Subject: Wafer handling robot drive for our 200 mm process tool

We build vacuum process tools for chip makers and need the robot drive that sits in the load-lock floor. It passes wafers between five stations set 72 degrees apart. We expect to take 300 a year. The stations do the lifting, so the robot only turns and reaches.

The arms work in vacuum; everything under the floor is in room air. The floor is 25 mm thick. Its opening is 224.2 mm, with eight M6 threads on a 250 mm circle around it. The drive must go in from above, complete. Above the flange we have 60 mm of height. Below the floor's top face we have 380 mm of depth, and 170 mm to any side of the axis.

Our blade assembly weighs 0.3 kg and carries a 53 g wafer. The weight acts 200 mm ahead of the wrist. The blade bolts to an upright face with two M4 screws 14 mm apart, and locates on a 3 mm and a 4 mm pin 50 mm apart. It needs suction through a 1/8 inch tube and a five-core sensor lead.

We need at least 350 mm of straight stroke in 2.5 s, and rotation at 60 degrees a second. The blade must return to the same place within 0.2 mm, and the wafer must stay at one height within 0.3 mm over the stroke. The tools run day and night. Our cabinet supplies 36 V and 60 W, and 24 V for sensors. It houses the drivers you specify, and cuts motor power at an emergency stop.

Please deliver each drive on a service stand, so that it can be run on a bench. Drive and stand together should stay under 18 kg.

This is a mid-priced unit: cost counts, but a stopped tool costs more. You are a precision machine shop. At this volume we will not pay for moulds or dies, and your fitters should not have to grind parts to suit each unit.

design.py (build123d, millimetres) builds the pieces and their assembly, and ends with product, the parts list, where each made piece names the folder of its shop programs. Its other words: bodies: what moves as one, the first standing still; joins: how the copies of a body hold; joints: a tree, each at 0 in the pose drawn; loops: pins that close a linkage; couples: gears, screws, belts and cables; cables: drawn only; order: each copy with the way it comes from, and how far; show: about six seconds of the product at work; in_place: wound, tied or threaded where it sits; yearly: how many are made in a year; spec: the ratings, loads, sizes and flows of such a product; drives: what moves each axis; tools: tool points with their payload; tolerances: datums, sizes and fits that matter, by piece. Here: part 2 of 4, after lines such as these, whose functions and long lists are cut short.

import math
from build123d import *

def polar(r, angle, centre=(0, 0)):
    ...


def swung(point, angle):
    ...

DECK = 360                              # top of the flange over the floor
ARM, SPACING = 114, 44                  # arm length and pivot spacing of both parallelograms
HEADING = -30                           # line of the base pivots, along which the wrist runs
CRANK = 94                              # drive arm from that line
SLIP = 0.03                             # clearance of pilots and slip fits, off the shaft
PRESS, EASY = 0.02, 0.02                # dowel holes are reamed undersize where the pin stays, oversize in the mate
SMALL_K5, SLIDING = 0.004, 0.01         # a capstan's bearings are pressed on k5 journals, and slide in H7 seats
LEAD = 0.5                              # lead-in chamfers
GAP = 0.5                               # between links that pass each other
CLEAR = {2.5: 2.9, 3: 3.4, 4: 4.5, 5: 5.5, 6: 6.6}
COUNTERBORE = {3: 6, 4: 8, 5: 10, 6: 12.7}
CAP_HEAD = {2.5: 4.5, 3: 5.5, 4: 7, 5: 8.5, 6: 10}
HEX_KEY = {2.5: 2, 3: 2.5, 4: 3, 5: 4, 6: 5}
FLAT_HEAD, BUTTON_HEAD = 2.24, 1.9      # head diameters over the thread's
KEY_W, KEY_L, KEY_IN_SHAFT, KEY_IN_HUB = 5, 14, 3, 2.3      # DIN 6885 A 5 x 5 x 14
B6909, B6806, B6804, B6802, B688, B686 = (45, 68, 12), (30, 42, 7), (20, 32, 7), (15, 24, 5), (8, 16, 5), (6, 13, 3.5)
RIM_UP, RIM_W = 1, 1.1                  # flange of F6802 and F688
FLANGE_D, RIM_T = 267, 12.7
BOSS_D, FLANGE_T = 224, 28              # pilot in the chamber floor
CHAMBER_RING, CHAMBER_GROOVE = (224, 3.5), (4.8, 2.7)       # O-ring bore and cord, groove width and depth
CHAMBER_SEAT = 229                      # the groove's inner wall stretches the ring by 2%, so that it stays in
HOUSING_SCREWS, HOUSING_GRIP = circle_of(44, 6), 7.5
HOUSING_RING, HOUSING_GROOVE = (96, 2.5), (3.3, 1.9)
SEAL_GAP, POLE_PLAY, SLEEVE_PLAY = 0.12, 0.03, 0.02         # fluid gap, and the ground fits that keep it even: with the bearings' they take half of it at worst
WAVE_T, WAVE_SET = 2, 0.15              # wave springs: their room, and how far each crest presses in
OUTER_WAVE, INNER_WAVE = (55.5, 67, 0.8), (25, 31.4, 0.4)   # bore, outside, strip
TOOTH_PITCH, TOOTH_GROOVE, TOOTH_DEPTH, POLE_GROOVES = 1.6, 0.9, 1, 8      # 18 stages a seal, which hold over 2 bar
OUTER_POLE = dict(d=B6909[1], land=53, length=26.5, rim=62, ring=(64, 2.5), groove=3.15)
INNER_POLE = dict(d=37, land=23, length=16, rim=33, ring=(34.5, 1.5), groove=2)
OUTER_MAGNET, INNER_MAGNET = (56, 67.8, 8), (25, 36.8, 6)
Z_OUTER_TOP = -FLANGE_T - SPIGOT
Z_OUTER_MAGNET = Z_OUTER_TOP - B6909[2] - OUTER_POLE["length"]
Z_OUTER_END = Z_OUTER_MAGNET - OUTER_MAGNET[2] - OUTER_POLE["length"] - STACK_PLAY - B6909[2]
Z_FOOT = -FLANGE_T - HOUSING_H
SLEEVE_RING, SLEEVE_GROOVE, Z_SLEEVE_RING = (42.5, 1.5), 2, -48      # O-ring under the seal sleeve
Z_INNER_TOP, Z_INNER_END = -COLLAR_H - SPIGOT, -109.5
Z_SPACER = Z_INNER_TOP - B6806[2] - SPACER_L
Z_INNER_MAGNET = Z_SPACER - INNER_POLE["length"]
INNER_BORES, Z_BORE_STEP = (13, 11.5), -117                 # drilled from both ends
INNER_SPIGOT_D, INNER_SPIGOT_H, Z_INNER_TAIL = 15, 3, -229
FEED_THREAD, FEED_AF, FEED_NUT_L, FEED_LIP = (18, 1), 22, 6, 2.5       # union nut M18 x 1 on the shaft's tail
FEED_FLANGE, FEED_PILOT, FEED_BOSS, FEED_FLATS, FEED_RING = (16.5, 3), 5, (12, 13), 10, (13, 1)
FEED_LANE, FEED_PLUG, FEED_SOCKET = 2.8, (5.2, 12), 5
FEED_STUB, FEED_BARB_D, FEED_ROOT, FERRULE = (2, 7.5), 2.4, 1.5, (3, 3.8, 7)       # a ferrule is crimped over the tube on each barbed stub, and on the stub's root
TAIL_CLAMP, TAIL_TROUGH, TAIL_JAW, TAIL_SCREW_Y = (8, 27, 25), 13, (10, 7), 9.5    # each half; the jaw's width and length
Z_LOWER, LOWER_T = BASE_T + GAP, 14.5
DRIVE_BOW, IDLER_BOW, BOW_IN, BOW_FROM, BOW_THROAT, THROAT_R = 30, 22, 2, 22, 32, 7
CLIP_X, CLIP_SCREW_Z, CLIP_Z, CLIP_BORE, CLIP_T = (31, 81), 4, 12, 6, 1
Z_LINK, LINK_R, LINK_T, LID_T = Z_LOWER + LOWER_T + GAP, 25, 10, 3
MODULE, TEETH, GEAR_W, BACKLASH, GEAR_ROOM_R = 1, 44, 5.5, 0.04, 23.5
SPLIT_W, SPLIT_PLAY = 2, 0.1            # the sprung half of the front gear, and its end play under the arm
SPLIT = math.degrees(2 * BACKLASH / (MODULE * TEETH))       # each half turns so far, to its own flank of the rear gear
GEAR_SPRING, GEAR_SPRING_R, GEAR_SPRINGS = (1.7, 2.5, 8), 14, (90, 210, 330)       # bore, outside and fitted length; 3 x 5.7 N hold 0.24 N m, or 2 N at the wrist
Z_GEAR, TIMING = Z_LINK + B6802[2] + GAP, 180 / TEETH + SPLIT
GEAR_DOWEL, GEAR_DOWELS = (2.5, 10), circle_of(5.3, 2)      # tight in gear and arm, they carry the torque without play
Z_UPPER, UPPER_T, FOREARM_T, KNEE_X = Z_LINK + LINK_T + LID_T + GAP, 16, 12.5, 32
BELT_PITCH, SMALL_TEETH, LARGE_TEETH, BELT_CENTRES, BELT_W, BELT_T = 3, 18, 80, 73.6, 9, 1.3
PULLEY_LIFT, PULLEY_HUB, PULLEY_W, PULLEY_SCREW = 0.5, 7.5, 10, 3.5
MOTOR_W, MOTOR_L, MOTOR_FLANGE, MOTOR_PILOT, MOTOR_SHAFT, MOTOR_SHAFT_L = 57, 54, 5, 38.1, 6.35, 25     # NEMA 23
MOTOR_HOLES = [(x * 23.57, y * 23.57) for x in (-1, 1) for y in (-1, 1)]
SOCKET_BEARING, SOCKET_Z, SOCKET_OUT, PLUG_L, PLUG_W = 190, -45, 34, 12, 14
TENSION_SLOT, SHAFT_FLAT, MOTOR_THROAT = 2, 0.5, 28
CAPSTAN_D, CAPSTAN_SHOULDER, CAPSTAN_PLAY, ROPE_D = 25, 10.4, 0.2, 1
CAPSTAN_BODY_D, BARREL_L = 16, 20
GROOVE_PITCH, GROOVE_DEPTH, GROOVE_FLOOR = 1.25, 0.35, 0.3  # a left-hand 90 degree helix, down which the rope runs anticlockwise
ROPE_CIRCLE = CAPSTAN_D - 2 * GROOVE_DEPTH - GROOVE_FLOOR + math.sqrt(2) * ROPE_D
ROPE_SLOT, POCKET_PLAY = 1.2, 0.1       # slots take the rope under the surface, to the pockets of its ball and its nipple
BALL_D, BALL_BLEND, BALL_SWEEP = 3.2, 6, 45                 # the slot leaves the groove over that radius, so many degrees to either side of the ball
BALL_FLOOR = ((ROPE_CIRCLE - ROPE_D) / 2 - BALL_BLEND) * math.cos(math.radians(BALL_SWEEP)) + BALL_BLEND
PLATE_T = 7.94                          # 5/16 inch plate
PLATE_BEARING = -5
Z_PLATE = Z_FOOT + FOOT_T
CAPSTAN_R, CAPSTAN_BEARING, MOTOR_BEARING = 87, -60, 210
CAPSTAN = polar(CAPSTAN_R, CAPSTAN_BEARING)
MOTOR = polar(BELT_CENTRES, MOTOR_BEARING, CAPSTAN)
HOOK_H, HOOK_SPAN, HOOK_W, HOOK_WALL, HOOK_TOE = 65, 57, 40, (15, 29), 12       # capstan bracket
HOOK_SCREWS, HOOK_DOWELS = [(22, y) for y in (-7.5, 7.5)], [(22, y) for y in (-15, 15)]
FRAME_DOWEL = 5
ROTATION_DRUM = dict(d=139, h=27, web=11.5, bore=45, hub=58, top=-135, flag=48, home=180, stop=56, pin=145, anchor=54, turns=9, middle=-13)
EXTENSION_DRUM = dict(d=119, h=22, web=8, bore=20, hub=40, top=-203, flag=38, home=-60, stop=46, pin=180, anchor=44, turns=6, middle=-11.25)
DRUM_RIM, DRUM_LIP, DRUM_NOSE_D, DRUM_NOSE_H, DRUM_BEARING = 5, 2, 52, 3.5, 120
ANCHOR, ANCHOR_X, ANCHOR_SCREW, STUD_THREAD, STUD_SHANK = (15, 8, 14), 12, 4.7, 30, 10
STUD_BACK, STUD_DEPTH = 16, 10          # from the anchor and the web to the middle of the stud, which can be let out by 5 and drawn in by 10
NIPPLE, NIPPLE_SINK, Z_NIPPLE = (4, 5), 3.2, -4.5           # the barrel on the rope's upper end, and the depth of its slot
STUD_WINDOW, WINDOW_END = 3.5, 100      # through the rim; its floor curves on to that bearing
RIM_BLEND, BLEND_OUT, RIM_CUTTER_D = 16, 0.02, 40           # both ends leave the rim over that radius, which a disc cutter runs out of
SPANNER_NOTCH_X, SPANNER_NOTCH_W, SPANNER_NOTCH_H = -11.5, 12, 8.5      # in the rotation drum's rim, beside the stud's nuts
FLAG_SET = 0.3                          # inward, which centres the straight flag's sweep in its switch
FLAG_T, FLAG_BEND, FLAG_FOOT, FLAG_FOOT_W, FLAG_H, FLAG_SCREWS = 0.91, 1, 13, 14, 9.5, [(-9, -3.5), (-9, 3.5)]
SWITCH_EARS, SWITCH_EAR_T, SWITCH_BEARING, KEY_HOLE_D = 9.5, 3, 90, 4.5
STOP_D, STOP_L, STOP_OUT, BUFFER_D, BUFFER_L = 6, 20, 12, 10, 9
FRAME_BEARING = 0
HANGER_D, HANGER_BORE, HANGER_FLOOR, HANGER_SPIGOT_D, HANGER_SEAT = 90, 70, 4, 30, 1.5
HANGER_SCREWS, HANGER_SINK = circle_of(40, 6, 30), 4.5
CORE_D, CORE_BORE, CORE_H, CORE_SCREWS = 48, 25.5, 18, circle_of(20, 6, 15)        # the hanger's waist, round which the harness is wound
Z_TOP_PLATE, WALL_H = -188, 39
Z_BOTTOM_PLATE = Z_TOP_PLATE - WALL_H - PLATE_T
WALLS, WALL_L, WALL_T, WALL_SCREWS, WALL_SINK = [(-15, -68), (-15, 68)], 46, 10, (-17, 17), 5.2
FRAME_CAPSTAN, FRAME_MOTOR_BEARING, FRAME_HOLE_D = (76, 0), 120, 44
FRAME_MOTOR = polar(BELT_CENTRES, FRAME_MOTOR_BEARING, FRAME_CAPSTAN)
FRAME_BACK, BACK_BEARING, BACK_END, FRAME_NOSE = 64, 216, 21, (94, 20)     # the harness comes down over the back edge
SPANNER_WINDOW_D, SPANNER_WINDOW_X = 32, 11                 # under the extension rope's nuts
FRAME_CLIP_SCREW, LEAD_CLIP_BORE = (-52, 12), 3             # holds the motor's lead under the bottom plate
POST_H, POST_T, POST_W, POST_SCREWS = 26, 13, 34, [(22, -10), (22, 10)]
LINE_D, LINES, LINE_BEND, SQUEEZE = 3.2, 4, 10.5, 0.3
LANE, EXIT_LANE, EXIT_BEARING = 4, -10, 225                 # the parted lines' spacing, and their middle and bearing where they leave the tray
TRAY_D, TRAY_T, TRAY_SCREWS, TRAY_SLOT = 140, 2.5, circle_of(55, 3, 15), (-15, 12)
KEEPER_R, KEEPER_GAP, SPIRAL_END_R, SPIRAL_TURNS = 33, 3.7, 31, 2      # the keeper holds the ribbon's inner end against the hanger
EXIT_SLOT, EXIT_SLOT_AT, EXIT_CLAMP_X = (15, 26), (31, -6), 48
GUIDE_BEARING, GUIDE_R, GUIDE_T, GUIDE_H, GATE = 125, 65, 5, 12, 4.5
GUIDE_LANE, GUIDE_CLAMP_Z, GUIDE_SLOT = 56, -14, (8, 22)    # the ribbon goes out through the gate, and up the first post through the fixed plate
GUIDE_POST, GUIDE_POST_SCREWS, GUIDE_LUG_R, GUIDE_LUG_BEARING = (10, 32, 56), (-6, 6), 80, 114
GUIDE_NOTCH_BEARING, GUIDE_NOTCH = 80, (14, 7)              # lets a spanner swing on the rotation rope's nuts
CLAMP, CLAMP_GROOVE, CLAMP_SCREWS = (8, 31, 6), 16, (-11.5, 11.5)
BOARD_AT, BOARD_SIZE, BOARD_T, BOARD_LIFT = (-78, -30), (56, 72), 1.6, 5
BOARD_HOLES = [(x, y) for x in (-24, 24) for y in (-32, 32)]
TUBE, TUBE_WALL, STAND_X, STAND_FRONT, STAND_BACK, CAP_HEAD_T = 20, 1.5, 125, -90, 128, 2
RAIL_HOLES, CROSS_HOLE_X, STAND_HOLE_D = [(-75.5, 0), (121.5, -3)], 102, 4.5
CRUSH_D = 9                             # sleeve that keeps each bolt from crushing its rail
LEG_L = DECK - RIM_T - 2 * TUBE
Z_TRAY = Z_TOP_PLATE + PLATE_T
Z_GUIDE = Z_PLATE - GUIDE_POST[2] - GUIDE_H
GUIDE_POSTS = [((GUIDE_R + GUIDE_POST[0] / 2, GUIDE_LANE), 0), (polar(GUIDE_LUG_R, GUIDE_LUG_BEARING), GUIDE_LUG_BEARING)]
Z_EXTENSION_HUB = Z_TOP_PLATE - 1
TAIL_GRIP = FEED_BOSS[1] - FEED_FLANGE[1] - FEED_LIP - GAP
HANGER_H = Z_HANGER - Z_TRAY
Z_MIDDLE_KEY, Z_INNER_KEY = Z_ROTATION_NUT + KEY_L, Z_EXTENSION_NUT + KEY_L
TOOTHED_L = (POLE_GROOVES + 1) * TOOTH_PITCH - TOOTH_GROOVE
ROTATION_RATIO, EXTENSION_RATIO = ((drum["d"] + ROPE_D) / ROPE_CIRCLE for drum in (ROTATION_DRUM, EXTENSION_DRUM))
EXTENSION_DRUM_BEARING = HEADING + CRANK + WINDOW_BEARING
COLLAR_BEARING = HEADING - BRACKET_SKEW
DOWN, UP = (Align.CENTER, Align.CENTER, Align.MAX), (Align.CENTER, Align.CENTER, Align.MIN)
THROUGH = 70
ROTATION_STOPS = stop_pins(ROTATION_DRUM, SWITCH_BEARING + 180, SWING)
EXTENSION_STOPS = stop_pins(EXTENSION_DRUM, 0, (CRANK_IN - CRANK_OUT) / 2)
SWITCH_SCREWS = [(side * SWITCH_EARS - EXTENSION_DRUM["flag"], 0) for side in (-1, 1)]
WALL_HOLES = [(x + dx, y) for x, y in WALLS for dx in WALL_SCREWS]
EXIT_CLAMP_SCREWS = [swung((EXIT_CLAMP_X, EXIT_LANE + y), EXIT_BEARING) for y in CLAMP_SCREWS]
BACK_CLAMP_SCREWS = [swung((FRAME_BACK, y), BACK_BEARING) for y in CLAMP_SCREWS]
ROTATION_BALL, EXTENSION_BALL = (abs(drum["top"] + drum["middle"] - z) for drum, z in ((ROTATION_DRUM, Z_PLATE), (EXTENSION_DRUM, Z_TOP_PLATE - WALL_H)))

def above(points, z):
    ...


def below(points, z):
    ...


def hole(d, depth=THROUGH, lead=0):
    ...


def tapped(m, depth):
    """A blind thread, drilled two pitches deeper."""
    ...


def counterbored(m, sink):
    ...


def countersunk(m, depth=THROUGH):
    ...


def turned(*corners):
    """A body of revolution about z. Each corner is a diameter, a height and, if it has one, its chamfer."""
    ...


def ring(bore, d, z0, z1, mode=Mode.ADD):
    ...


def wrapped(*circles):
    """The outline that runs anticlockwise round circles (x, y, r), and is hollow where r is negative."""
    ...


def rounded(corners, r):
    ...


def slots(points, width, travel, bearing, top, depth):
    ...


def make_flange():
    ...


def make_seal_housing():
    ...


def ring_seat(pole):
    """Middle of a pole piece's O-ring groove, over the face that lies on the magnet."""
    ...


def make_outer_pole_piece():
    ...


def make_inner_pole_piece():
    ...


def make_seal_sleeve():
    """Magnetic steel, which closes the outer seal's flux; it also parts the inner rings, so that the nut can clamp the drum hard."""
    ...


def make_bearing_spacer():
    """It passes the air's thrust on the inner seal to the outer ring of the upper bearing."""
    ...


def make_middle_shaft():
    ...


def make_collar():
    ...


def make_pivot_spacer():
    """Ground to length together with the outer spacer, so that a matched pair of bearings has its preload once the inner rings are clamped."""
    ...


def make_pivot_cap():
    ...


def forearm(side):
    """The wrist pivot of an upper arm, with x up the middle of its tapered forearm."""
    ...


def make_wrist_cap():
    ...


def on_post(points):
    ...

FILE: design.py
def make_capstan_bracket():
    inner, outer = HOOK_WALL
    with BuildPart() as bracket:
        with BuildSketch(Plane.XZ) as side:
            Polygon((inner, 0), (inner, -HOOK_SPAN), (-HOOK_TOE, -HOOK_SPAN), (-HOOK_TOE, -HOOK_H), (outer, -HOOK_H), (outer, 0), align=None)
        extrude(amount=HOOK_W / 2, both=True)
        with above([(0, 0)], -HOOK_SPAN):
            hole(B688[1] + SLIDING, lead=0.3)
        with above(HOOK_SCREWS, 0):
            tapped(5, 10)
        with above(HOOK_DOWELS, 0):
            hole(FRAME_DOWEL - PRESS, 7, 0.3)
    return bracket.part


def capstan_journals(span):
    """Diameter, lower and upper end of the far bearing's journal, the near bearing's, and the pulley's seat; z = 0 is the inner face of the pulley's plate."""
    top, foot, width = -RIM_W - CAPSTAN_PLAY / 2, RIM_W + CAPSTAN_PLAY / 2 - span, B688[2]
    return [(B688[0] + SMALL_K5, foot - width, foot), (B688[0] + SMALL_K5, top, top + width), (B688[0] - EASY, top + width, PLATE_T + PULLEY_LIFT + PULLEY_HUB + PULLEY_W)]


def capstan_blank(span, middle):
    """It runs between two flanged bearings in plates that lie span apart. Each ring is tight on its own journal only, and passes freely over the pulley's seat."""
    (d, start, foot), (_, top, step), (seat, _, end) = capstan_journals(span)
    upper, lower = BARREL_L / 2 - middle, -BARREL_L / 2 - middle
    turned((0, end), (seat, end, LEAD), (seat, step + LEAD), (d, step), (d, top), (CAPSTAN_SHOULDER, top), (CAPSTAN_SHOULDER, top - GAP), (CAPSTAN_BODY_D, top - GAP),
           (CAPSTAN_BODY_D, upper), (CAPSTAN_D, upper), (CAPSTAN_D, lower), (CAPSTAN_BODY_D, lower), (CAPSTAN_BODY_D, foot + GAP), (CAPSTAN_SHOULDER, foot + GAP),
           (CAPSTAN_SHOULDER, foot), (d, foot), (d, start, LEAD), (0, start))


def ball_slot():
    """The floor of a capstan's slot on its +y side: where the chord meets the blend, where that meets the groove's bed, and where its tangent has run out."""
    centre = polar((ROPE_CIRCLE - ROPE_D) / 2 - BALL_BLEND, BALL_SWEEP)
    bed = polar(BALL_BLEND, BALL_SWEEP, centre)
    return polar(BALL_BLEND, 0, centre), bed, polar(BALL_BLEND, BALL_SWEEP + 90, bed)


def capstan(span, middle):
    """The rope lies in a helical groove. A ball swaged on it sits in a pocket in the middle of the barrel, under the dead turns, so that it cannot creep."""
    start, floor, mouth = -middle - BARREL_L / 2 - GROOVE_PITCH, CAPSTAN_D / 2 - GROOVE_DEPTH, GROOVE_DEPTH + 0.1
    chord, bed, clear = ball_slot()
    with BuildPart() as piece:
        capstan_blank(span, middle)
        with BuildLine(mode=Mode.PRIVATE) as turn:
            Helix(GROOVE_PITCH, GROOVE_PITCH, floor, center=(0, 0, start), lefthand=True)
        with BuildSketch(Plane.XZ, mode=Mode.PRIVATE) as section:
            Polygon(*[(floor + out, start + side * (GROOVE_FLOOR / 2 + out)) for out, side in ((0, -1), (mouth, -1), (mouth, 1), (0, 1))], align=None)
        groove = sweep(section.sketch, turn.line, is_frenet=True, mode=Mode.PRIVATE)
        with Locations(*[(0, 0, k * GROOVE_PITCH) for k in range(round(BARREL_L / GROOVE_PITCH) + 2)]):
            add(groove, mode=Mode.SUBTRACT)
        with Locations((B688[0] / 2 - SHAFT_FLAT, 0, PLATE_T)):
            Box(B688[0], B688[0], THROUGH, align=(Align.MIN, Align.CENTER, Align.MIN), mode=Mode.SUBTRACT)
        with BuildSketch(Plane.XY.offset(-middle)) as slot:
            with BuildLine():
                RadiusArc(chord, bed, -BALL_BLEND)
                Polyline(bed, clear, (CAPSTAN_D, clear[1]))
                mirror(about=Plane.XZ)
                for x, y in (chord, (CAPSTAN_D, clear[1])):
                    Line((x, -y), (x, y))
            make_face()
        extrude(slot.sketch, ROPE_SLOT / 2, both=True, mode=Mode.SUBTRACT)
        with Locations(Location((CAPSTAN_D / 2, 0, -middle), (0, 90, 0))):
            hole(BALL_D + POCKET_PLAY, CAPSTAN_D / 2 - BALL_FLOOR + (BALL_D - ROPE_D) / 2)
    return piece.part


def make_rotation_capstan():
    return capstan(HOOK_SPAN, ROTATION_BALL)


def make_extension_capstan():
    return capstan(WALL_H, EXTENSION_BALL)


def anchor_screws(drum):
    return [(ANCHOR_X, drum["anchor"] + side * ANCHOR_SCREW) for side in (-1, 1)]


def on_chord(r, y):
    return math.sqrt(r * r - y * y)


def rope_ways(drum):
    """For the nipple's and the stud's end of the rope: the centre of the blend that leads it from the rim onto a chord along x, and the bearing at which it leaves the rim."""
    centres = [(on_chord(drum["d"] / 2 - RIM_BLEND + BLEND_OUT, y), y) for y in (RIM_BLEND + NIPPLE_SINK - drum["d"] / 2, drum["anchor"] - ROPE_D / 2 - RIM_BLEND)]
    return [((x, y), math.degrees(math.atan2(y, x))) for x, y in centres]


def rope_run(drum, centres):
    """How far to either side of the capstan the rope leaves the drum, in degrees; the free span; and the turns on the capstan."""
    offset = (drum["d"] + ROPE_D - ROPE_CIRCLE) / 2
    side = math.degrees(math.acos(offset / centres))
    return side, on_chord(centres, offset), drum["turns"] + side / 180


def rope_lengths(drum, centres):
    """From the middle of the nipple to the ball, and from the ball to the mouth of the stud."""
    (side, span, turns), ((upper, first), (lower, last)) = rope_run(drum, centres), rope_ways(drum)
    rim, blend = (math.radians(r + ROPE_D / 2) for r in (drum["d"] / 2, RIM_BLEND))
    sunk = math.radians(BALL_SWEEP) * (ROPE_CIRCLE / 2 - BALL_BLEND - ROPE_D / 2) - ball_slot()[0][1]
    half, mouth = span + turns * math.pi * ROPE_CIRCLE / 2 - sunk, ANCHOR_X - STUD_BACK + STUD_THREAD / 2 + STUD_SHANK
    return upper[0] + blend * (90 + first) + rim * (180 - side - first) + half, half + rim * (180 - side + last) + blend * (90 - last) + lower[0] - mouth


def cable_drum(drum, hub, seat=()):
    """A cup with a lipped rim for the rope, open downward, with z = 0 on its web and its keyway toward +x.
    At mid-travel the capstan lies toward -x. The rope runs anticlockwise and downward: from the nipple half a turn round the rim, round the capstan, and half a turn more to the stud."""
    d, h, web, lipped, inside = drum["d"], drum["h"], drum["web"], drum["d"] + 2 * DRUM_LIP, drum["d"] - 2 * DRUM_RIM
    ((upper, first), (lower, last)), path = rope_ways(drum), RIM_BLEND + RIM_CUTTER_D / 2
    turned(*hub, (drum["hub"], 0), (lipped, 0, LEAD), (lipped, -DRUM_LIP), (d, -DRUM_LIP), (d, DRUM_LIP - h), (lipped, DRUM_LIP - h), (lipped, -h, LEAD),
           (inside, -h, LEAD), (inside, -web), *seat)
    Box(drum["bore"] / 2 + KEY_IN_HUB, KEY_W, THROUGH, align=(Align.MIN, Align.CENTER, Align.CENTER), mode=Mode.SUBTRACT)
    with above([polar(drum["stop"], drum["pin"])], 0):
        hole(STOP_D - PRESS, web, 0.3)
    with above([swung((drum["flag"] - FLAG_SET + x, y), drum["home"]) for x, y in FLAG_SCREWS], 0):
        if web > 10:
            tapped(3, 6)
        else:
            hole(3, web)
    with above(anchor_screws(drum), 0):
        countersunk(3, web)
    with BuildSketch(Plane.XY.offset(Z_NIPPLE)) as slot:
        with BuildLine(mode=Mode.PRIVATE) as way:
            Line((0, upper[1] - path), polar(path, -90, upper))
            CenterArc(upper, path, -90, first + 90)
        SlotArc(way.wire(), RIM_CUTTER_D)
    extrude(slot.sketch, ROPE_SLOT / 2, both=True, mode=Mode.SUBTRACT)
    with Locations(Location((0, -d / 2, Z_NIPPLE), (90, 0, 0))):
        hole(NIPPLE[0] + POCKET_PLAY, NIPPLE_SINK + (NIPPLE[1] - ROPE_D) / 2)
    with BuildSketch(Plane.XY.offset(-web - STUD_DEPTH)) as window:
        with BuildLine(mode=Mode.PRIVATE) as way:
            CenterArc(lower, path, last, WINDOW_END - last)
        SlotArc(way.wire(), RIM_CUTTER_D)
    extrude(window.sketch, STUD_WINDOW / 2, both=True, mode=Mode.SUBTRACT)


def make_rotation_drum():
    drum = ROTATION_DRUM
    top, seat = Z_OUTER_END - drum["top"], HANGER_SEAT - drum["web"]
    with BuildPart() as piece:
        cable_drum(drum, [(drum["bore"], top, LEAD), (DRUM_NOSE_D, top), (DRUM_NOSE_D, top - DRUM_NOSE_H), (drum["hub"], top - DRUM_NOSE_H, LEAD)],
                   [(HANGER_D, -drum["web"], LEAD), (HANGER_D, seat), (drum["bore"], seat, LEAD)])
        with above(HANGER_SCREWS, 0):
            hole(4, drum["web"])
        slots([(SPANNER_NOTCH_X, drum["d"] / 2 - DRUM_RIM / 2)], SPANNER_NOTCH_W, SPANNER_NOTCH_W, 90, SPANNER_NOTCH_H - drum["h"], SPANNER_NOTCH_H)
    return piece.part


def make_extension_drum():
    """Its nut clamps it on narrow faces, so a set screw also takes up the play of the key."""
    drum = EXTENSION_DRUM
    top = Z_EXTENSION_HUB - drum["top"]
    with BuildPart() as piece:
        cable_drum(drum, [(drum["bore"], top, LEAD), (drum["hub"], top, LEAD)], [(drum["bore"], -drum["web"], LEAD)])
        with Locations(Location((drum["hub"] / 2, 0, Z_INNER_KEY - drum["top"]), (0, 90, 0))):
            hole(4, drum["hub"] / 2)
        with above([swung(p, 180) for p in SWITCH_SCREWS], 0):
            hole(KEY_HOLE_D)
    return piece.part


def make_cable_anchor():
    with BuildPart() as block:
        Box(*ANCHOR, align=DOWN)
        with above([(side * ANCHOR_SCREW, 0) for side in (-1, 1)], 0):
            tapped(3, 10)
        with Locations(Location((0, ANCHOR[1] / 2, -STUD_DEPTH), (-90, 0, 0))):
            hole(CLEAR[3])
    return block.part


def make_home_flag():
    with BuildPart() as flag:
        with BuildSketch(Plane.XZ) as side:
            Polygon((-FLAG_FOOT, 0), (FLAG_T / 2, 0), (FLAG_T / 2, FLAG_H), (-FLAG_T / 2, FLAG_H), (-FLAG_T / 2, FLAG_T), (-FLAG_FOOT, FLAG_T), align=None)
            fillet(side.vertices().sort_by_distance((FLAG_T / 2, 0, 0))[0], FLAG_BEND + FLAG_T)
            fillet(side.vertices().sort_by_distance((-FLAG_T / 2, FLAG_T, 0))[0], FLAG_BEND)
        extrude(amount=FLAG_FOOT_W / 2, both=True)
        with above(FLAG_SCREWS, FLAG_T):
            hole(CLEAR[3])
    return flag.part


def make_hanger():
    """A cup over the rotation drum's nut, and under it the core that carries the extension frame."""
    d, spigot = HANGER_D - SLIP, HANGER_SPIGOT_D - SLIP
    with BuildPart() as hanger:
        turned((HANGER_BORE, HANGER_H, LEAD), (d, HANGER_H, LEAD), (d, CORE_H, LEAD), (CORE_D, CORE_H), (CORE_D, 0, LEAD), (spigot, 0), (spigot, -3, LEAD), (CORE_BORE, -3),
               (CORE_BORE, CORE_H + HANGER_FLOOR), (HANGER_BORE, CORE_H + HANGER_FLOOR))
        with below(HANGER_SCREWS, CORE_H):
            counterbored(4, HANGER_SINK)
        with below(CORE_SCREWS, 0):
            tapped(4, 10)
    return hanger.part


def frame_plate(lobe=None):
    """The outline and the holes that both plates of the extension frame share."""
    x0, x1, y = WALLS[1][0] - WALL_L / 2 - 2, WALLS[1][0] + WALL_L / 2 + 2, WALLS[1][1] + WALL_T / 2 + 1.5
    back = swung((FRAME_BACK, BACK_END), -BACK_BEARING)
    half = [FRAME_NOSE, (x1, y), (x0, y), (x0, back[1] + (x0 - back[0]) / math.tan(math.radians(BACK_BEARING))), back]
    motor_side = [half[0], lobe, (x1 - WALL_T, y), *half[2:]] if lobe else half
    extrude(rounded([*motor_side, *[(px, -py) for px, py in half[::-1]]], 7), PLATE_T)
    with above(WALL_HOLES, PLATE_T):
        hole(CLEAR[5])
    with above(WALLS, PLATE_T):
        hole(FRAME_DOWEL + EASY)


def make_top_plate():
    with BuildPart() as plate:
        frame_plate()
        with BuildSketch():
            with Locations(swung(EXIT_SLOT_AT, EXIT_BEARING)):
                RectangleRounded(*EXIT_SLOT, 3, rotation=EXIT_BEARING)
        extrude(amount=PLATE_T, mode=Mode.SUBTRACT)
        with above(WALL_HOLES, PLATE_T):
            hole(COUNTERBORE[5], WALL_SINK)
        with below([FRAME_CAPSTAN], 0):
            hole(B688[1] + SLIDING, lead=0.3)
        with above([(0, 0)], PLATE_T):
            hole(HANGER_SPIGOT_D, lead=LEAD)
        with below(CORE_SCREWS, 0):
            counterbored(4, HANGER_SINK)
        with below(EXTENSION_STOPS, 0):
            hole(STOP_D - PRESS, lead=0.3)
        with below([*SWITCH_SCREWS, *EXIT_CLAMP_SCREWS, *[swung(p, EXIT_BEARING) for p in TRAY_SCREWS]], 0):
            hole(3)
    return plate.part


def make_bottom_plate():
    with BuildPart() as plate:
        frame_plate(*on_post([(MOTOR_W / 2 + 3, -POST_W / 2 - 4)]))
        with above([FRAME_CAPSTAN], PLATE_T):
            hole(B688[1] + SLIDING, lead=0.3)
        with above([(0, 0)], PLATE_T):
            hole(FRAME_HOLE_D)
        with above([(SPANNER_WINDOW_X, -EXTENSION_DRUM["anchor"])], PLATE_T):
            hole(SPANNER_WINDOW_D)
        with above(SWITCH_SCREWS, PLATE_T):
            hole(KEY_HOLE_D)
        with above([FRAME_CLIP_SCREW], PLATE_T):
            hole(3)
        with Locations(*[Location((*p, PLATE_T / 2), (0, 0, BACK_BEARING)) * Rot(0, 90, 0) for p in BACK_CLAMP_SCREWS]):
            tapped(3, 7)
        slots(on_post(POST_SCREWS), CLEAR[5], TENSION_SLOT, FRAME_MOTOR_BEARING, PLATE_T, PLATE_T)
    return plate.part


def make_frame_wall():
    with BuildPart() as wall:
        Box(WALL_L, WALL_T, WALL_H, align=UP)
        for face, z in ((above, WALL_H), (below, 0)):
            with face([(x, 0) for x in WALL_SCREWS], z):
                tapped(5, 11)
            with face([(0, 0)], z):
                hole(FRAME_DOWEL - PRESS, lead=0.3)
    return wall.part


def make_motor_bracket():
    with BuildPart() as bracket:
        with BuildSketch():
            RectangleRounded(MOTOR_W, MOTOR_W, 4)
        extrude(amount=PLATE_T)
        with BuildSketch():
            with Locations((POST_SCREWS[0][0], 0)):
                RectangleRounded(POST_T, POST_W, 2)
        extrude(amount=PLATE_T + POST_H)
        with below([(0, 0)], 0):
            hole(MOTOR_PILOT + 0.1, 3, LEAD)
        with above([(0, 0)], PLATE_T):
            hole(MOTOR_THROAT)
        with above(MOTOR_HOLES, PLATE_T):
            hole(CLEAR[4])
        with above(POST_SCREWS, PLATE_T + POST_H):
            tapped(5, 10)
    return bracket.part


def make_harness_guide():
    """The fixed wall round the spiral, with a lug under each of its posts. The ribbon leaves it along +y, through a gate on +x."""
    (first, _), (second, _), (t, width, _), (notch_w, notch_h) = *GUIDE_POSTS, GUIDE_POST, GUIDE_NOTCH
    with BuildPart() as guide:
        with BuildSketch() as wall:
            Circle(GUIDE_R + GUIDE_T)
            with Locations((GUIDE_R, 0)):
                Rectangle(GUIDE_T, GUIDE_LANE, align=Align.MIN)
            with Locations(first):
                RectangleRounded(t, width, 2)
            with Locations(polar(GUIDE_LUG_R - t / 2, GUIDE_LUG_BEARING)):
                RectangleRounded(2 * t, width / 2, 2, rotation=GUIDE_LUG_BEARING)
            Circle(GUIDE_R, mode=Mode.SUBTRACT)
            with Locations((GUIDE_R, 0)):
                Rectangle(GATE, GUIDE_LANE, align=(Align.MAX, Align.MIN), mode=Mode.SUBTRACT)
            fillet(wall.vertices().sort_by_distance((GUIDE_R - GATE, on_chord(GUIDE_R, GUIDE_R - GATE), 0))[0], 1)
        extrude(amount=GUIDE_H)
        with above([first, second], GUIDE_H):
            hole(CLEAR[4])
        slots([polar(GUIDE_R + GUIDE_T / 2, GUIDE_NOTCH_BEARING)], notch_w, notch_w, GUIDE_NOTCH_BEARING, GUIDE_H, notch_h)
    return guide.part


def make_guide_post():
    """It hangs from the fixed plate at z = 0. The first also takes the ribbon's clamp."""
    t, width, length = GUIDE_POST
    with BuildPart() as post:
        Box(t, width, length, align=DOWN)
        with above([(0, y) for y in GUIDE_POST_SCREWS], 0):
            tapped(4, 9)
        with below([(0, 0)], -length):
            tapped(4, 9)
        with Locations(*[Location((-t / 2, y, GUIDE_CLAMP_Z), (0, -90, 0)) for y in CLAMP_SCREWS]):
            hole(3)
    return post.part


def make_harness_tray():
    """The spiral's floor, which turns with the frame. The ribbon ends between the hanger and a keeper on +x, and its lines go down through the slot there."""
    keeper = CORE_D / 2 + KEEPER_GAP
    with BuildPart() as tray:
        with BuildSketch():
            Circle(TRAY_D / 2)
            Circle(CORE_D / 2 + GAP, mode=Mode.SUBTRACT)
            with Locations((0, TRAY_SLOT[0])):
                Rectangle(keeper, TRAY_SLOT[1] - TRAY_SLOT[0], align=Align.MIN, mode=Mode.SUBTRACT)
        extrude(amount=TRAY_T)
        with BuildSketch(Plane.XY.offset(TRAY_T)) as lens:
            Circle(KEEPER_R)
            split(bisect_by=Plane.YZ.offset(keeper))
            fillet(lens.vertices().filter_by(lambda v: abs(v.Y) > 1), 0.8)
        extrude(amount=Z_GUIDE + GUIDE_H - Z_TRAY - TRAY_T)
        with above(TRAY_SCREWS, TRAY_T):
            countersunk(3)
    return tray.part


def make_harness_clamp():
    """A bridge that squeezes the lines, which run along x, against the face that it is screwed to."""
    with BuildPart() as clamp:
        Box(*CLAMP, align=UP)
        Box(CLAMP[0], CLAMP_GROOVE, LINE_D - SQUEEZE, align=UP, mode=Mode.SUBTRACT)
        with above([(0, y) for y in CLAMP_SCREWS], CLAMP[2]):
            hole(CLEAR[3])
    return clamp.part


def make_tail_clamp():
    """One of two like halves, with z = 0 at the end of the feedthrough's boss. They are drawn onto the boss's flats, and their jaws squeeze the tube and the lead under their fittings."""
    (t, width, length), (jaw_w, jaw_l), top = TAIL_CLAMP, TAIL_JAW, TAIL_GRIP
    with BuildPart() as half:
        with Locations((GAP / 2, 0, top)):
            Box(t, width, length, align=(Align.MIN, Align.CENTER, Align.MAX))
        with Locations((0, 0, top)):
            Box(LINE_D - SQUEEZE, jaw_w, length, align=DOWN, mode=Mode.SUBTRACT)
        with BuildSketch(Plane.YZ):
            with Locations((0, top)):
                RectangleRounded(TAIL_TROUGH, 2 * (length - jaw_l), 3.5)
        extrude(amount=FEED_FLATS / 2, mode=Mode.SUBTRACT)
        for side, d in ((1, CLEAR[3]), (-1, 3)):
            with Locations(Location((GAP / 2 + t, side * TAIL_SCREW_Y, top / 2), (0, 90, 0))):
                hole(d)
    return half.part


def make_interconnect_board():
    with BuildPart() as board:
        Box(*BOARD_SIZE, BOARD_T, align=UP)
        with above(BOARD_HOLES, BOARD_T):
            hole(3.2)
    return board.part


# Stand

def stand_tube(start, end, mitres=(0, 0)):
    """Square tube along x; a mitre of 1 is longer on the -y side, -1 on the +y side."""
    with BuildSketch(Plane.YZ.offset(start - TUBE)) as section:
        RectangleRounded(TUBE, TUBE, TUBE_WALL + 0.5)
        RectangleRounded(TUBE - 2 * TUBE_WALL, TUBE - 2 * TUBE_WALL, 0.5, mode=Mode.SUBTRACT)
    extrude(section.sketch, end - start + 2 * TUBE)
    for x, way, mitre in ((start, -1, mitres[0]), (end, 1, mitres[1])):
        split(bisect_by=Plane((x, 0, 0), z_dir=(way, mitre, 0)), keep=Keep.BOTTOM)


def make_top_rail():
    with BuildPart() as rail:
        stand_tube(STAND_FRONT, STAND_BACK, (0, 1))
        with above([(0, 0)], TUBE / 2):
            hole(CRUSH_D + 0.2)
        with above(RAIL_HOLES, TUBE / 2):
            hole(STAND_HOLE_D)
    return rail.part


def make_foot_rail():
    with BuildPart() as rail:
        stand_tube(STAND_FRONT, STAND_BACK, (0, 1))
    return rail.part


def make_cross_rail():
    with BuildPart() as rail:
        stand_tube(-STAND_X, STAND_X, (1, 1))
        with above([(side * CROSS_HOLE_X, 0) for side in (-1, 1)], TUBE / 2):
            hole(STAND_HOLE_D)
    return rail.part


def make_stand_leg():
    with BuildPart() as leg:
        stand_tube(0, LEG_L)
    return leg.part


# Bought parts

def hexagon(across, z0, z1, mode=Mode.ADD):
    with BuildSketch(Plane.XY.offset(z0)) as section:
        RegularPolygon(across / 2, 6, major_radius=False)
    extrude(section.sketch, z1 - z0, mode=mode)


def make_cap_screw(m, length):
    with BuildPart() as screw:
        turned((0, -length), (m, -length, 0.12 * m), (m, 0), (CAP_HEAD[m], 0), (CAP_HEAD[m], m, 0.1 * m), (0, m))
        hexagon(HEX_KEY[m], 0.45 * m, m, Mode.SUBTRACT)
    return screw.part


def make_flat_screw(m, length):
    with BuildPart() as screw:
        turned((0, -length), (m, -length, 0.1 * m), (m, (1 - FLAT_HEAD) * m / 2), (FLAT_HEAD * m, 0), (0, 0))
        hexagon(HEX_KEY[m] - 0.5, -0.44 * m, 0, Mode.SUBTRACT)
    return screw.part


def make_button_screw(m, length):
    with BuildPart() as screw:
        turned((0, -length), (m, -length, 0.12 * m), (m, 0), (BUTTON_HEAD * m, 0), (BUTTON_HEAD * m, 0.08 * m), (1.5 * m, 0.35 * m), (0.9 * m, 0.55 * m), (0, 0.55 * m))
        hexagon(HEX_KEY[m] - 0.5, 0.22 * m, m, Mode.SUBTRACT)
    return screw.part


def make_set_screw(m, length):
    with BuildPart() as screw:
        turned((0, -length), (m, -length, 0.12 * m), (m, 0), (0, 0))
        hexagon(m / 2, -m / 2, 0, Mode.SUBTRACT)
    return screw.part


def make_nut(m, across, height):
    with BuildPart() as nut:
        hexagon(across, 0, height)
        with Locations((0, 0, height)):
            hole(m)
    return nut.part


def make_ring(bore, d, height):
    with BuildPart() as piece:
        ring(bore, d, 0, height)
    return piece.part


def make_dowel(d, length):
    with BuildPart() as pin:
        turned((0, 0), (d, 0, d / 10), (d, length, d / 10), (0, length))
    return pin.part


def make_o_ring(bore, cord):
    with BuildPart() as piece:
        Torus((bore + cord) / 2, cord / 2)
    return piece.part

def make_inner_ring(bore, d, width):
    """With its raceway."""
    land, race = bore + 0.32 * (d - bore), bore + 0.2 * (d - bore)
    with BuildPart() as piece:
        turned((bore, 0, 0.2), (land, 0, 0.2), (land, 0.3 * width), (race, width / 2), (land, 0.7 * width), (land, width, 0.2), (bore, width, 0.2))
    return piece.part


def make_outer_ring(bore, d, width, rim_up=0, rim_w=0):
    """With the balls and both shields."""
    shield, balls, land = bore + 0.32 * (d - bore) + 0.2, bore + 0.2 * (d - bore) + 0.2, d - 0.26 * (d - bore)
    with BuildPart() as piece:
        turned((shield, 0.3), (land, 0.3), (land, 0), (d, 0, 0.2), (d, width, 0.2), (land, width), (land, width - 0.3), (shield, width - 0.3), (shield, 0.7 * width), (balls, width / 2),
               (shield, 0.3 * width))
        if rim_up:
            ring(land, d + 2 * rim_up, 0, rim_w)
    return piece.part


def make_wave_spring(bore, d, strip):
    """Three waves, standing in a room from z = 0 to WAVE_T."""
    low, high, r = -WAVE_SET, WAVE_T + WAVE_SET - strip, bore / 2
    under = [(-d / 2, low), (-r, low), (-0.65 * r, high), (-0.5 * r, high), (0.5 * r, low), (0.65 * r, low), (r, high), (d / 2, high)]
    with BuildPart() as spring:
        with BuildSketch(Plane.XZ):
            Polygon(*under, *[(x, z + strip) for x, z in under[::-1]], align=None)
        extrude(amount=d, both=True)
        ring(bore, d, -WAVE_T, 2 * WAVE_T, Mode.INTERSECT)
    return spring.part


def make_lock_nut(d, pitch, outside, height):
    with BuildPart() as nut:
        turned((d, 0), (outside, 0, 0.5), (outside, height, 2), (d, height))
        with PolarLocations(outside / 2, 4):
            Box(4, outside / 10 + 1, THROUGH, mode=Mode.SUBTRACT)
    return nut.part


def make_key():
    with BuildPart() as key:
        with BuildSketch(Plane.YZ):
            SlotOverall(KEY_L, KEY_W, rotation=90)
        extrude(amount=KEY_W)
    return key.part


ROTOR_D, ROTOR_Z, STACK_Z = 30, (-46, -8), (-42, -13)


def make_motor():
    """The stator's stack between two end bells, with the face at z = 0 and a socket on its side."""
    with BuildPart() as motor:
        with BuildSketch():
            RectangleRounded(MOTOR_W, MOTOR_W, 4)
        extrude(amount=-MOTOR_FLANGE)
        turned((0, 1.6), (MOTOR_PILOT, 1.6, 0.3), (MOTOR_PILOT, 0), (MOTOR_W - 0.5, 0), (MOTOR_W - 0.5, -MOTOR_L, 1.5), (0, -MOTOR_L))
        ring(MOTOR_W - 1.7, MOTOR_W, *STACK_Z, Mode.SUBTRACT)
        with Locations(Rot(0, 0, SOCKET_BEARING) * Pos(SOCKET_OUT, 0, SOCKET_Z)):
            Box(10, 17, 13, align=(Align.MAX, Align.CENTER, Align.CENTER))
            Box(5, PLUG_W, 10, align=(Align.MAX, Align.CENTER, Align.CENTER), mode=Mode.SUBTRACT)
        with Locations((0, 0, 1.6)):
            hole(MOTOR_SHAFT + 0.05, MOTOR_L - 1)
        with Locations((0, 0, ROTOR_Z[1] + 0.2)):
            hole(ROTOR_D + 0.2, ROTOR_Z[1] - ROTOR_Z[0] + 0.4)
        with above(MOTOR_HOLES, 0):
            hole(4, MOTOR_FLANGE)
    return motor.part


def make_rotor():
    with BuildPart() as rotor:
        turned((0, 3 - MOTOR_L), (MOTOR_SHAFT, 3 - MOTOR_L), (MOTOR_SHAFT, ROTOR_Z[0]), (ROTOR_D, ROTOR_Z[0]), (ROTOR_D, ROTOR_Z[1]), (MOTOR_SHAFT, ROTOR_Z[1]),
               (MOTOR_SHAFT, MOTOR_SHAFT_L, LEAD), (0, MOTOR_SHAFT_L))
        with Locations((MOTOR_SHAFT / 2 - SHAFT_FLAT, 0, 6)):
            Box(MOTOR_SHAFT, MOTOR_SHAFT, THROUGH, align=(Align.MIN, Align.CENTER, Align.MIN), mode=Mode.SUBTRACT)
    return rotor.part


def make_motor_plug():
    with BuildPart() as plug:
        with Locations((-5, 0)):
            Box(5 + PLUG_L, PLUG_W + 0.04, 10, align=(Align.MIN, Align.CENTER, Align.CENTER))
        with Locations((PLUG_L / 2 + 1, 0, 5)):
            Box(PLUG_L - 4, 4, 2, align=UP)
    return plug.part


def pulley_d(teeth):
    return teeth * BELT_PITCH / math.pi - 0.76


def make_pulley(teeth, bore, hub, flanged):
    """HTD 3M, with its hub on z = 0 and a set screw toward +x."""
    top = PULLEY_HUB + PULLEY_W
    with BuildPart() as pulley:
        with BuildSketch(Plane.XY.offset(PULLEY_HUB)):
            Circle(pulley_d(teeth) / 2)
            with PolarLocations(pulley_d(teeth) / 2 - 0.3, teeth):
                Circle(0.9, mode=Mode.SUBTRACT)
        extrude(amount=PULLEY_W)
        Cylinder(hub / 2, PULLEY_HUB, align=UP)
        if flanged:
            with Locations((0, 0, PULLEY_HUB - 1), (0, 0, top)):
                Cylinder(pulley_d(teeth) / 2 + 2.5, 1, align=UP)
        with Locations((0, 0, top + 1)):
            hole(bore)
        with Locations(Location((hub / 2, 0, PULLEY_SCREW), (0, 90, 0))):
            hole(4, hub / 2)
    return pulley.part


def band(r0, r1, centres, thickness):
    return wrapped((0, 0, r0 + thickness), (centres, 0, r1 + thickness)) - wrapped((0, 0, r0), (centres, 0, r1))


def make_belt():
    with BuildPart() as belt:
        extrude(band(pulley_d(LARGE_TEETH) / 2, pulley_d(SMALL_TEETH) / 2, BELT_CENTRES, BELT_T), BELT_W / 2, both=True)
    return belt.part


def make_rope(drum, centres):
    """The strands to and from the capstan, each at its level, and the turns between them; z = 0 is the drum's web."""
    wound, turns = rope_run(drum, centres)[2] * GROOVE_PITCH, drum["turns"]
    upper, lower = drum["middle"] + wound / 2, drum["middle"] - wound / 2
    with BuildPart() as rope:
        for z in (upper, lower):
            extrude(Pos(0, 0, z) * band(drum["d"] / 2, CAPSTAN_D / 2, centres, ROPE_D), ROPE_D / 2, both=True)
        with BuildSketch(Plane.XZ):
            with Locations((CAPSTAN_D / 2, lower)):
                Rectangle(ROPE_D / 2, upper - lower, align=Align.MIN)
            with Locations(*[((CAPSTAN_D + ROPE_D) / 2, lower + k * (upper - lower) / turns) for k in range(1, turns)]):
                Circle(0.45 * ROPE_D)
        add(Pos(centres, 0) * revolve(axis=Axis.Z, mode=Mode.PRIVATE))
    return rope.part


def make_stud():
    """An M3 terminal, swaged on the rope at +z, with the middle of its thread at z = 0."""
    end = STUD_THREAD / 2
    with BuildPart() as stud:
        turned((0, -end), (3, -end, 0.3), (3, end), (2.4, end), (2.4, end + STUD_SHANK, 0.3), (ROPE_D, end + STUD_SHANK), (ROPE_D, end), (0, end))
    return stud.part


def make_ball():
    with BuildPart() as ball:
        Sphere(BALL_D / 2)
        Cylinder(ROPE_D / 2, 2 * BALL_D, rotation=(0, 90, 0), mode=Mode.SUBTRACT)
    return ball.part


def make_nipple():
    """A barrel that is swaged across the rope, which runs along x."""
    with BuildPart() as nipple:
        Cylinder(NIPPLE[0] / 2, NIPPLE[1])
        Cylinder(ROPE_D / 2, 2 * NIPPLE[0], rotation=(0, 90, 0), mode=Mode.SUBTRACT)
    return nipple.part


def make_home_switch():
    """Slotted optical switch with a 3.1 gap, its base on z = 0."""
    with BuildPart() as switch:
        with BuildSketch():
            SlotCenterToCenter(2 * SWITCH_EARS, 6.4)
        extrude(amount=SWITCH_EAR_T)
        Box(12.4, 6.4, 11, align=UP)
        with Locations((0, 0, 3.5)):
            Box(3.1, 8, 11, align=UP, mode=Mode.SUBTRACT)
        with above([(side * SWITCH_EARS, 0) for side in (-1, 1)], SWITCH_EAR_T):
            hole(3.2)
    return switch.part


def make_feedthrough():
    """Five solid pins and a steel tube, sealed through one body, with a socket and a barbed stub on each side. It is pushed into the shaft's tail, against an O-ring in its flange."""
    (flange, t), (boss, length), pilot, (stub, stub_l) = FEED_FLANGE, FEED_BOSS, INNER_BORES[1] - 0.1, FEED_STUB
    barb = (stub_l - FEED_ROOT) / 3
    with BuildPart() as body:
        turned((0, FEED_PILOT), (pilot, FEED_PILOT, 0.2), (pilot, 0), (flange, 0), (flange, -t), (boss, -t), (boss, -length, 0.3), (0, -length))
        ring(FEED_RING[0], FEED_RING[0] + 2.8, -0.75, 0, Mode.SUBTRACT)
        with Locations(*[(side * (FEED_FLATS + boss) / 2, 0, -t - FEED_LIP) for side in (-1, 1)]):
            Box(boss, boss, length, align=DOWN, mode=Mode.SUBTRACT)
        for face, z in ((above, FEED_PILOT), (below, -length)):
            with face([(0, FEED_LANE)], z):
                hole(FEED_PLUG[0], FEED_SOCKET)
            with face([(0, -FEED_LANE)], z):
                Cylinder(FERRULE[0] / 2, FEED_ROOT, align=UP)
                Cylinder(stub / 2, stub_l, align=UP)
                with Locations(*[(0, 0, stub_l - k * barb) for k in (1, 2)]):
                    Cone(FEED_BARB_D / 2, stub / 2, barb, align=UP)
        with above([(0, -FEED_LANE)], FEED_PILOT + stub_l):
            hole(stub - 0.5)
    return body.part


def make_feedthrough_plug():
    """Its nose stands on z = 0."""
    d, length = FEED_PLUG
    with BuildPart() as plug:
        turned((0, 0), (d + 0.04, 0, 0.3), (d + 0.04, length, 0.5), (0, length))
    return plug.part


def make_union_nut():
    with BuildPart() as nut:
        hexagon(FEED_AF, -FEED_FLANGE[1] - FEED_LIP, FEED_NUT_L)
        with Locations((0, 0, FEED_NUT_L)):
            hole(FEED_THREAD[0], FEED_NUT_L + FEED_FLANGE[1])
            hole(FEED_BOSS[0] + GAP)
    return nut.part


def make_seal_fluid(pole):
    """The rings of magnetic fluid under the teeth of one pole piece."""
    bore = pole["land"] + 2 * SEAL_GAP
    with BuildPart() as fluid:
        ring(bore - SEAL_GAP, bore, 0, TOOTHED_L)
        for k in range(1, POLE_GROOVES + 1):
            ring(bore, bore + TOOTH_DEPTH / 2, k * TOOTH_PITCH - TOOTH_GROOVE, k * TOOTH_PITCH)
    return fluid.part


def make_clip(bore):
    """A P-clip that lies on the face y = 0, with its screw at the origin."""
    rise = CLIP_Z - CLIP_SCREW_Z
    with BuildPart() as clip:
        with BuildSketch(Plane.YZ):
            with Locations((0, -3.5)):
                Rectangle(1.5, rise + 3.5, align=Align.MIN)
            with Locations((bore / 2 + CLIP_T + 0.2, rise)):
                Circle(bore / 2 + CLIP_T)
                Circle(bore / 2, mode=Mode.SUBTRACT)
        extrude(amount=3.5, both=True)
        with Locations(Location((0, 1.5, 0), (-90, 0, 0))):
            hole(3.2)
    return clip.part


PLUG_H = 10


def make_connector(length, width, height=PLUG_H):
    """A keyed header with its plug in it."""
    with BuildPart() as connector:
        Box(length, width, height - 3, align=UP)
        Box(length - 2, width - 1.6, height, align=UP)
        with Locations((0, -width / 2 + 0.4)):
            Box(2.5, 0.8, height, align=UP)
    return connector.part


def make_suction_fitting():
    """The robot's tube is pushed in from above; the pump's line screws into the same M5 port from below."""
    with BuildPart() as fitting:
        hexagon(8, 0, 10)
        turned((0, -3.5), (5, -3.5, 0.5), (5, 0), (7, 0), (7, 16, 0.5), (0, 16))
        with Locations((0, 0, 16)):
            hole(LINE_D, 12)
            hole(2)
    return fitting.part


def make_end_cap():
    inside = TUBE - 2 * TUBE_WALL
    with BuildPart() as cap:
        with BuildSketch():
            RectangleRounded(TUBE, TUBE, TUBE_WALL + 0.5)
        extrude(amount=CAP_HEAD_T)
        with BuildSketch():
            RectangleRounded(inside - 2, inside - 2, 1)
        extrude(amount=-11)
        with BuildSketch(*[Plane.XY.offset(z) for z in (-3, -6, -9)]):
            RectangleRounded(inside + 0.06, inside + 0.06, 1)
        extrude(amount=-1)
        with BuildSketch():
            RectangleRounded(inside - 5, inside - 5, 1)
        extrude(amount=-11, mode=Mode.SUBTRACT)
    return cap.part


# Where the parts stand

def at(point, z, bearing=0):
    return Location((*point, z), (0, 0, bearing))


AXIS = (0, 0)
FLIP = Rot(180, 0, 0)
deck = Pos(0, 0, DECK)
fixed = deck * Rot(0, 0, PLATE_BEARING)
plate_top = Z_PLATE + PLATE_T
collar_frame = deck * Rot(0, 0, COLLAR_BEARING)
middle_frame = deck * Rot(0, 0, DRUM_BEARING)
inner_frame = deck * Rot(0, 0, EXTENSION_DRUM_BEARING)
turning = deck * Rot(0, 0, FRAME_BEARING)
drive_frame = deck * Rot(0, 0, HEADING + CRANK)
idler_frame = deck * at(polar(SPACING, HEADING), 0, HEADING + CRANK)
link_frame = drive_frame * at((ARM, 0), 0, -CRANK)
rear_frame = link_frame * Rot(0, 0, -CRANK)
front_frame = link_frame * at((SPACING, 0), 0, -CRANK)
wrist_frame = rear_frame * at((ARM, 0), 0, CRANK)
forks = [rear_frame * forearm(-1), front_frame * forearm(1)]
pivots = [idler_frame * Pos(0, 0, Z_LOWER), idler_frame * Pos(ARM, 0, Z_LOWER), rear_frame * Pos(0, 0, Z_UPPER)]
pivot_bearings = [p * q for p in pivots for q in (Pos(), Pos(0, 0, LOWER_T) * FLIP)] + [link_frame * Pos(x, 0, Z_LINK) for x in (0, SPACING)]
caps = [rear_frame * Pos(0, 0, Z_UPPER + LOWER_T), front_frame * Pos(0, 0, Z_LOWER) * FLIP]
front_gear = front_frame * at(AXIS, Z_GEAR, TIMING)
split_gear = front_gear * at(AXIS, GEAR_W - SPLIT_W, -2 * SPLIT)
gear_springs = [front_gear * at(polar(GEAR_SPRING_R, angle), GEAR_W - SPLIT_W, angle) * Rot(90, 0, 0) * Pos(0, 0, -GEAR_SPRING[2] / 2) for angle in GEAR_SPRINGS]
drums = [middle_frame * Pos(0, 0, ROTATION_DRUM["top"]), inner_frame * Pos(0, 0, EXTENSION_DRUM["top"])]
both_drums = list(zip(drums, (ROTATION_DRUM, EXTENSION_DRUM)))
anchors = [place * at((ANCHOR_X, drum["anchor"]), -drum["web"], 90) for place, drum in both_drums]
studs = [place * Location((0, STUD_BACK, -STUD_DEPTH), (90, 0, 0)) for place in anchors]
spring_seats = [place * Location((0, ANCHOR[1] / 2, -STUD_DEPTH), (-90, 0, 0)) for place in anchors]
nipples = [place * Location((0, NIPPLE_SINK - (drum["d"] + ROPE_D) / 2, Z_NIPPLE), (90, 0, 0)) for place, drum in both_drums]
flags = [place * Rot(0, 0, drum["home"]) * Pos(drum["flag"] - FLAG_SET, 0) for place, drum in both_drums]
switches = [fixed * Rot(0, 0, SWITCH_BEARING) * Pos(ROTATION_DRUM["flag"], 0, Z_FOOT) * FLIP, turning * Rot(0, 0, 180) * Pos(EXTENSION_DRUM["flag"], 0, Z_TOP_PLATE) * FLIP]
fixed_stops = [fixed * at(p, Z_FOOT - STOP_OUT) for p in ROTATION_STOPS] + [turning * at(p, Z_TOP_PLATE + PLATE_T - STOP_L) for p in EXTENSION_STOPS]
motor_post = turning * at(FRAME_MOTOR, Z_BOTTOM_PLATE - POST_H - PLATE_T, FRAME_MOTOR_BEARING)
motors = [fixed * at(MOTOR, Z_PLATE), motor_post * Rot(0, 0, 270)]
plugs = [place * Rot(0, 0, SOCKET_BEARING) * Pos(SOCKET_OUT, 0, SOCKET_Z) for place in motors]
hook = fixed * at(CAPSTAN, Z_PLATE, CAPSTAN_BEARING)
# At mid-travel an odd number of turns brings the ball round to face the drum.
capstans = [hook * Rot(0, 0, 180 * ROTATION_DRUM["turns"]),
            turning * at(FRAME_CAPSTAN, Z_BOTTOM_PLATE + PLATE_T, 180 * EXTENSION_DRUM["turns"] + (EXTENSION_DRUM_BEARING - 180) * EXTENSION_RATIO) * FLIP]
capstan_bearings = [place * q for place, span in zip(capstans, (HOOK_SPAN, WALL_H)) for q in (Pos(0, 0, capstan_journals(span)[1][1]), Pos(0, 0, capstan_journals(span)[0][2]) * FLIP)]
balls = [place * at((BALL_FLOOR + ROPE_D / 2, 0), -middle, 90) for place, middle in zip(capstans, (ROTATION_BALL, EXTENSION_BALL))]
large_pulleys, small_pulleys = ([place * Pos(0, 0, PLATE_T + PULLEY_LIFT) for place in places] for places in (capstans, motors))
belt_level = PULLEY_LIFT + PULLEY_HUB + PULLEY_W / 2
set_screws = [place * Location((d / 2 - SHAFT_FLAT + length, 0, PULLEY_SCREW), (0, 90, 0)) for places, d, length in ((large_pulleys, B688[0], 6), (small_pulleys, MOTOR_SHAFT, 5)) for place in places]
key_screw = inner_frame * Location((B6804[0] / 2 - KEY_IN_SHAFT + KEY_W + 6, 0, Z_INNER_KEY), (0, 90, 0))
outer_poles = [deck * Pos(0, 0, Z_OUTER_MAGNET), deck * Pos(0, 0, Z_OUTER_MAGNET - OUTER_MAGNET[2]) * FLIP]
inner_poles = [deck * Pos(0, 0, Z_INNER_MAGNET), deck * Pos(0, 0, Z_INNER_MAGNET - INNER_MAGNET[2]) * FLIP]
outer_bearings = [deck * Pos(0, 0, z) for z in (Z_OUTER_TOP - B6909[2], Z_OUTER_END)]
inner_bearings = [deck * Pos(0, 0, z) for z in (Z_INNER_TOP - B6806[2], Z_INNER_END)]
wrist_pivots = [wrist_frame * Pos(x, 0, Z_UPPER + FOREARM_T / 2) for x in (0, SPACING)]
wrist_bearings = [place * turn * Pos(0, 0, -B686[2]) for place in wrist_pivots for turn in (Pos(), FLIP)]
feed = inner_frame * at(AXIS, Z_INNER_TAIL, BACK_BEARING - 180)
feed_plugs = [feed * Pos(0, FEED_LANE, FEED_PILOT - FEED_SOCKET), feed * Pos(0, FEED_LANE, FEED_SOCKET - FEED_BOSS[1]) * FLIP]
ferrules = [feed * Pos(0, -FEED_LANE, FEED_PILOT), feed * Pos(0, -FEED_LANE, -FEED_BOSS[1]) * FLIP]
tail_clamps = [feed * at(AXIS, -FEED_BOSS[1], bearing) for bearing in (0, 180)]
tail_screws = [place * Location((GAP / 2 + TAIL_CLAMP[0], TAIL_SCREW_Y, TAIL_GRIP / 2), (0, 90, 0)) for place in tail_clamps]
clips = [*[drive_frame * Pos(x, DRIVE_BOW, Z_LOWER + CLIP_SCREW_Z) for x in CLIP_X], turning * at(FRAME_CLIP_SCREW, Z_BOTTOM_PLATE, 90) * Rot(-90, 0, 0)]
guide_frame = fixed * Rot(0, 0, GUIDE_BEARING)
guide_posts = [guide_frame * at(middle, Z_PLATE, bearing) for middle, bearing in GUIDE_POSTS]
exit_frame, back_frame = turning * Rot(0, 0, EXIT_BEARING), turning * Rot(0, 0, BACK_BEARING)
clamps = [guide_frame * Location((GUIDE_R, GUIDE_LANE, Z_PLATE + GUIDE_CLAMP_Z), (0, -90, 0)), exit_frame * Pos(EXIT_CLAMP_X, EXIT_LANE, Z_TOP_PLATE) * FLIP,
          back_frame * Location((FRAME_BACK, 0, Z_BOTTOM_PLATE + PLATE_T / 2), (0, 90, 0))]
board_top = fixed * at(BOARD_AT, plate_top + BOARD_LIFT + BOARD_T)
rail_levels = (DECK - RIM_T - TUBE / 2, TUBE / 2)
rail = lambda side, z: Location((side * STAND_X, 0, z), (0, 0, 90)) * Rot(90 - 90 * side, 0, 0)
stand_bolts = [(side * STAND_X, 0) for side in (-1, 1)]

CONNECTORS = {"Tool connector": (28, 8, 18), "Motor connector": (12.4, 5.8), "Switch connector": (9.9, 5.8), "Blade connector": (14.9, 5.8)}

if __name__ == "__main__":
    m5, flat_m3, flat_m25, gear_screw = make_cap_screw(5, 16), make_flat_screw(3, 16), make_flat_screw(2.5, 8), make_cap_screw(2.5, 12)
    dowel3, gear_dowel, frame_dowel, stop_pin = make_dowel(3, 10), make_dowel(*GEAR_DOWEL), make_dowel(FRAME_DOWEL, 12), make_dowel(STOP_D, STOP_L)
    outer_pole, inner_pole, pivot_spacer, pivot_cap, wrist_cap = make_outer_pole_piece(), make_inner_pole_piece(), make_pivot_spacer(), make_pivot_cap(), make_wrist_cap()
    wall, anchor, flag, top_rail, foot_rail, cross_rail, leg = make_frame_wall(), make_cable_anchor(), make_home_flag(), make_top_rail(), make_foot_rail(), make_cross_rail(), make_stand_leg()
    motor, rotor, motor_plug, belt, switch, stud, key = make_motor(), make_rotor(), make_motor_plug(), make_belt(), make_home_switch(), make_stud(), make_key()
    small_pulley, large_pulley = make_pulley(SMALL_TEETH, MOTOR_SHAFT, 15, True), make_pulley(LARGE_TEETH, B688[0], 22, False)
    connector = {name: make_connector(*size) for name, size in CONNECTORS.items()}
    lower_top, forearm_top = Z_LOWER + LOWER_T, Z_UPPER + FOREARM_T

    def each(piece, places):
        return [place * piece for place in places]

    def spread(piece, frame, points, z, turn=Pos()):
        return [frame * at(point, z) * turn * piece for point in points]

    assembly = Compound(children=[
        deck * make_flange(),  # Flange-1
        deck * Pos(0, 0, CHAMBER_GROOVE[1] - RIM_T - CHAMBER_RING[1] / 2) * make_o_ring(CHAMBER_SEAT, CHAMBER_RING[1]),  # Chamber O-ring-1
        fixed * Pos(0, 0, -FLANGE_T) * make_seal_housing(),  # Seal housing-1
        deck * Pos(0, 0, HOUSING_RING[1] / 2 - FLANGE_T - HOUSING_GROOVE[1]) * make_o_ring(*HOUSING_RING),  # Housing O-ring-1
        *spread(m5, fixed, HOUSING_SCREWS, HOUSING_GRIP - FLANGE_T),  # Housing screw
        *each(make_inner_ring(*B6909), outer_bearings),  # Rotation bearing inner ring
        *each(make_outer_ring(*B6909), outer_bearings),  # Rotation bearing outer ring
        *each(outer_pole, outer_poles),  # Outer pole piece
        *each(Pos(0, 0, ring_seat(OUTER_POLE)) * make_o_ring(*OUTER_POLE["ring"]), outer_poles),  # Outer pole O-ring
        outer_poles[1] * FLIP * make_ring(*OUTER_MAGNET),  # Outer seal magnet-1
        *each(make_seal_fluid(OUTER_POLE), outer_poles),  # Outer seal fluid
        outer_bearings[1] * Pos(0, 0, -WAVE_T) * make_wave_spring(*OUTER_WAVE),  # Outer wave spring-1

        middle_frame * make_middle_shaft(),  # Middle shaft-1
        outer_bearings[1] * Pos(0, 0, B6909[2]) * make_seal_sleeve(),  # Seal sleeve-1
        deck * Pos(0, 0, Z_SLEEVE_RING) * make_o_ring(*SLEEVE_RING),  # Sleeve O-ring-1
        inner_bearings[0] * make_inner_ring(*B6806),  # Upper extension bearing inner ring-1
        inner_bearings[0] * make_outer_ring(*B6806),  # Upper extension bearing outer ring-1
        inner_bearings[1] * make_inner_ring(*B6804),  # Extension bearing inner ring-1
        inner_bearings[1] * make_outer_ring(*B6804),  # Extension bearing outer ring-1
        *each(inner_pole, inner_poles),  # Inner pole piece
        *each(Pos(0, 0, ring_seat(INNER_POLE)) * make_o_ring(*INNER_POLE["ring"]), inner_poles),  # Inner pole O-ring
        inner_poles[1] * FLIP * make_ring(*INNER_MAGNET),  # Inner seal magnet-1
        *each(make_seal_fluid(INNER_POLE), inner_poles),  # Inner seal fluid
        deck * Pos(0, 0, Z_SPACER) * make_bearing_spacer(),  # Bearing spacer-1
        inner_bearings[1] * Pos(0, 0, -WAVE_T) * make_wave_spring(*INNER_WAVE),  # Inner wave spring-1
        collar_frame * make_collar(),  # Collar-1
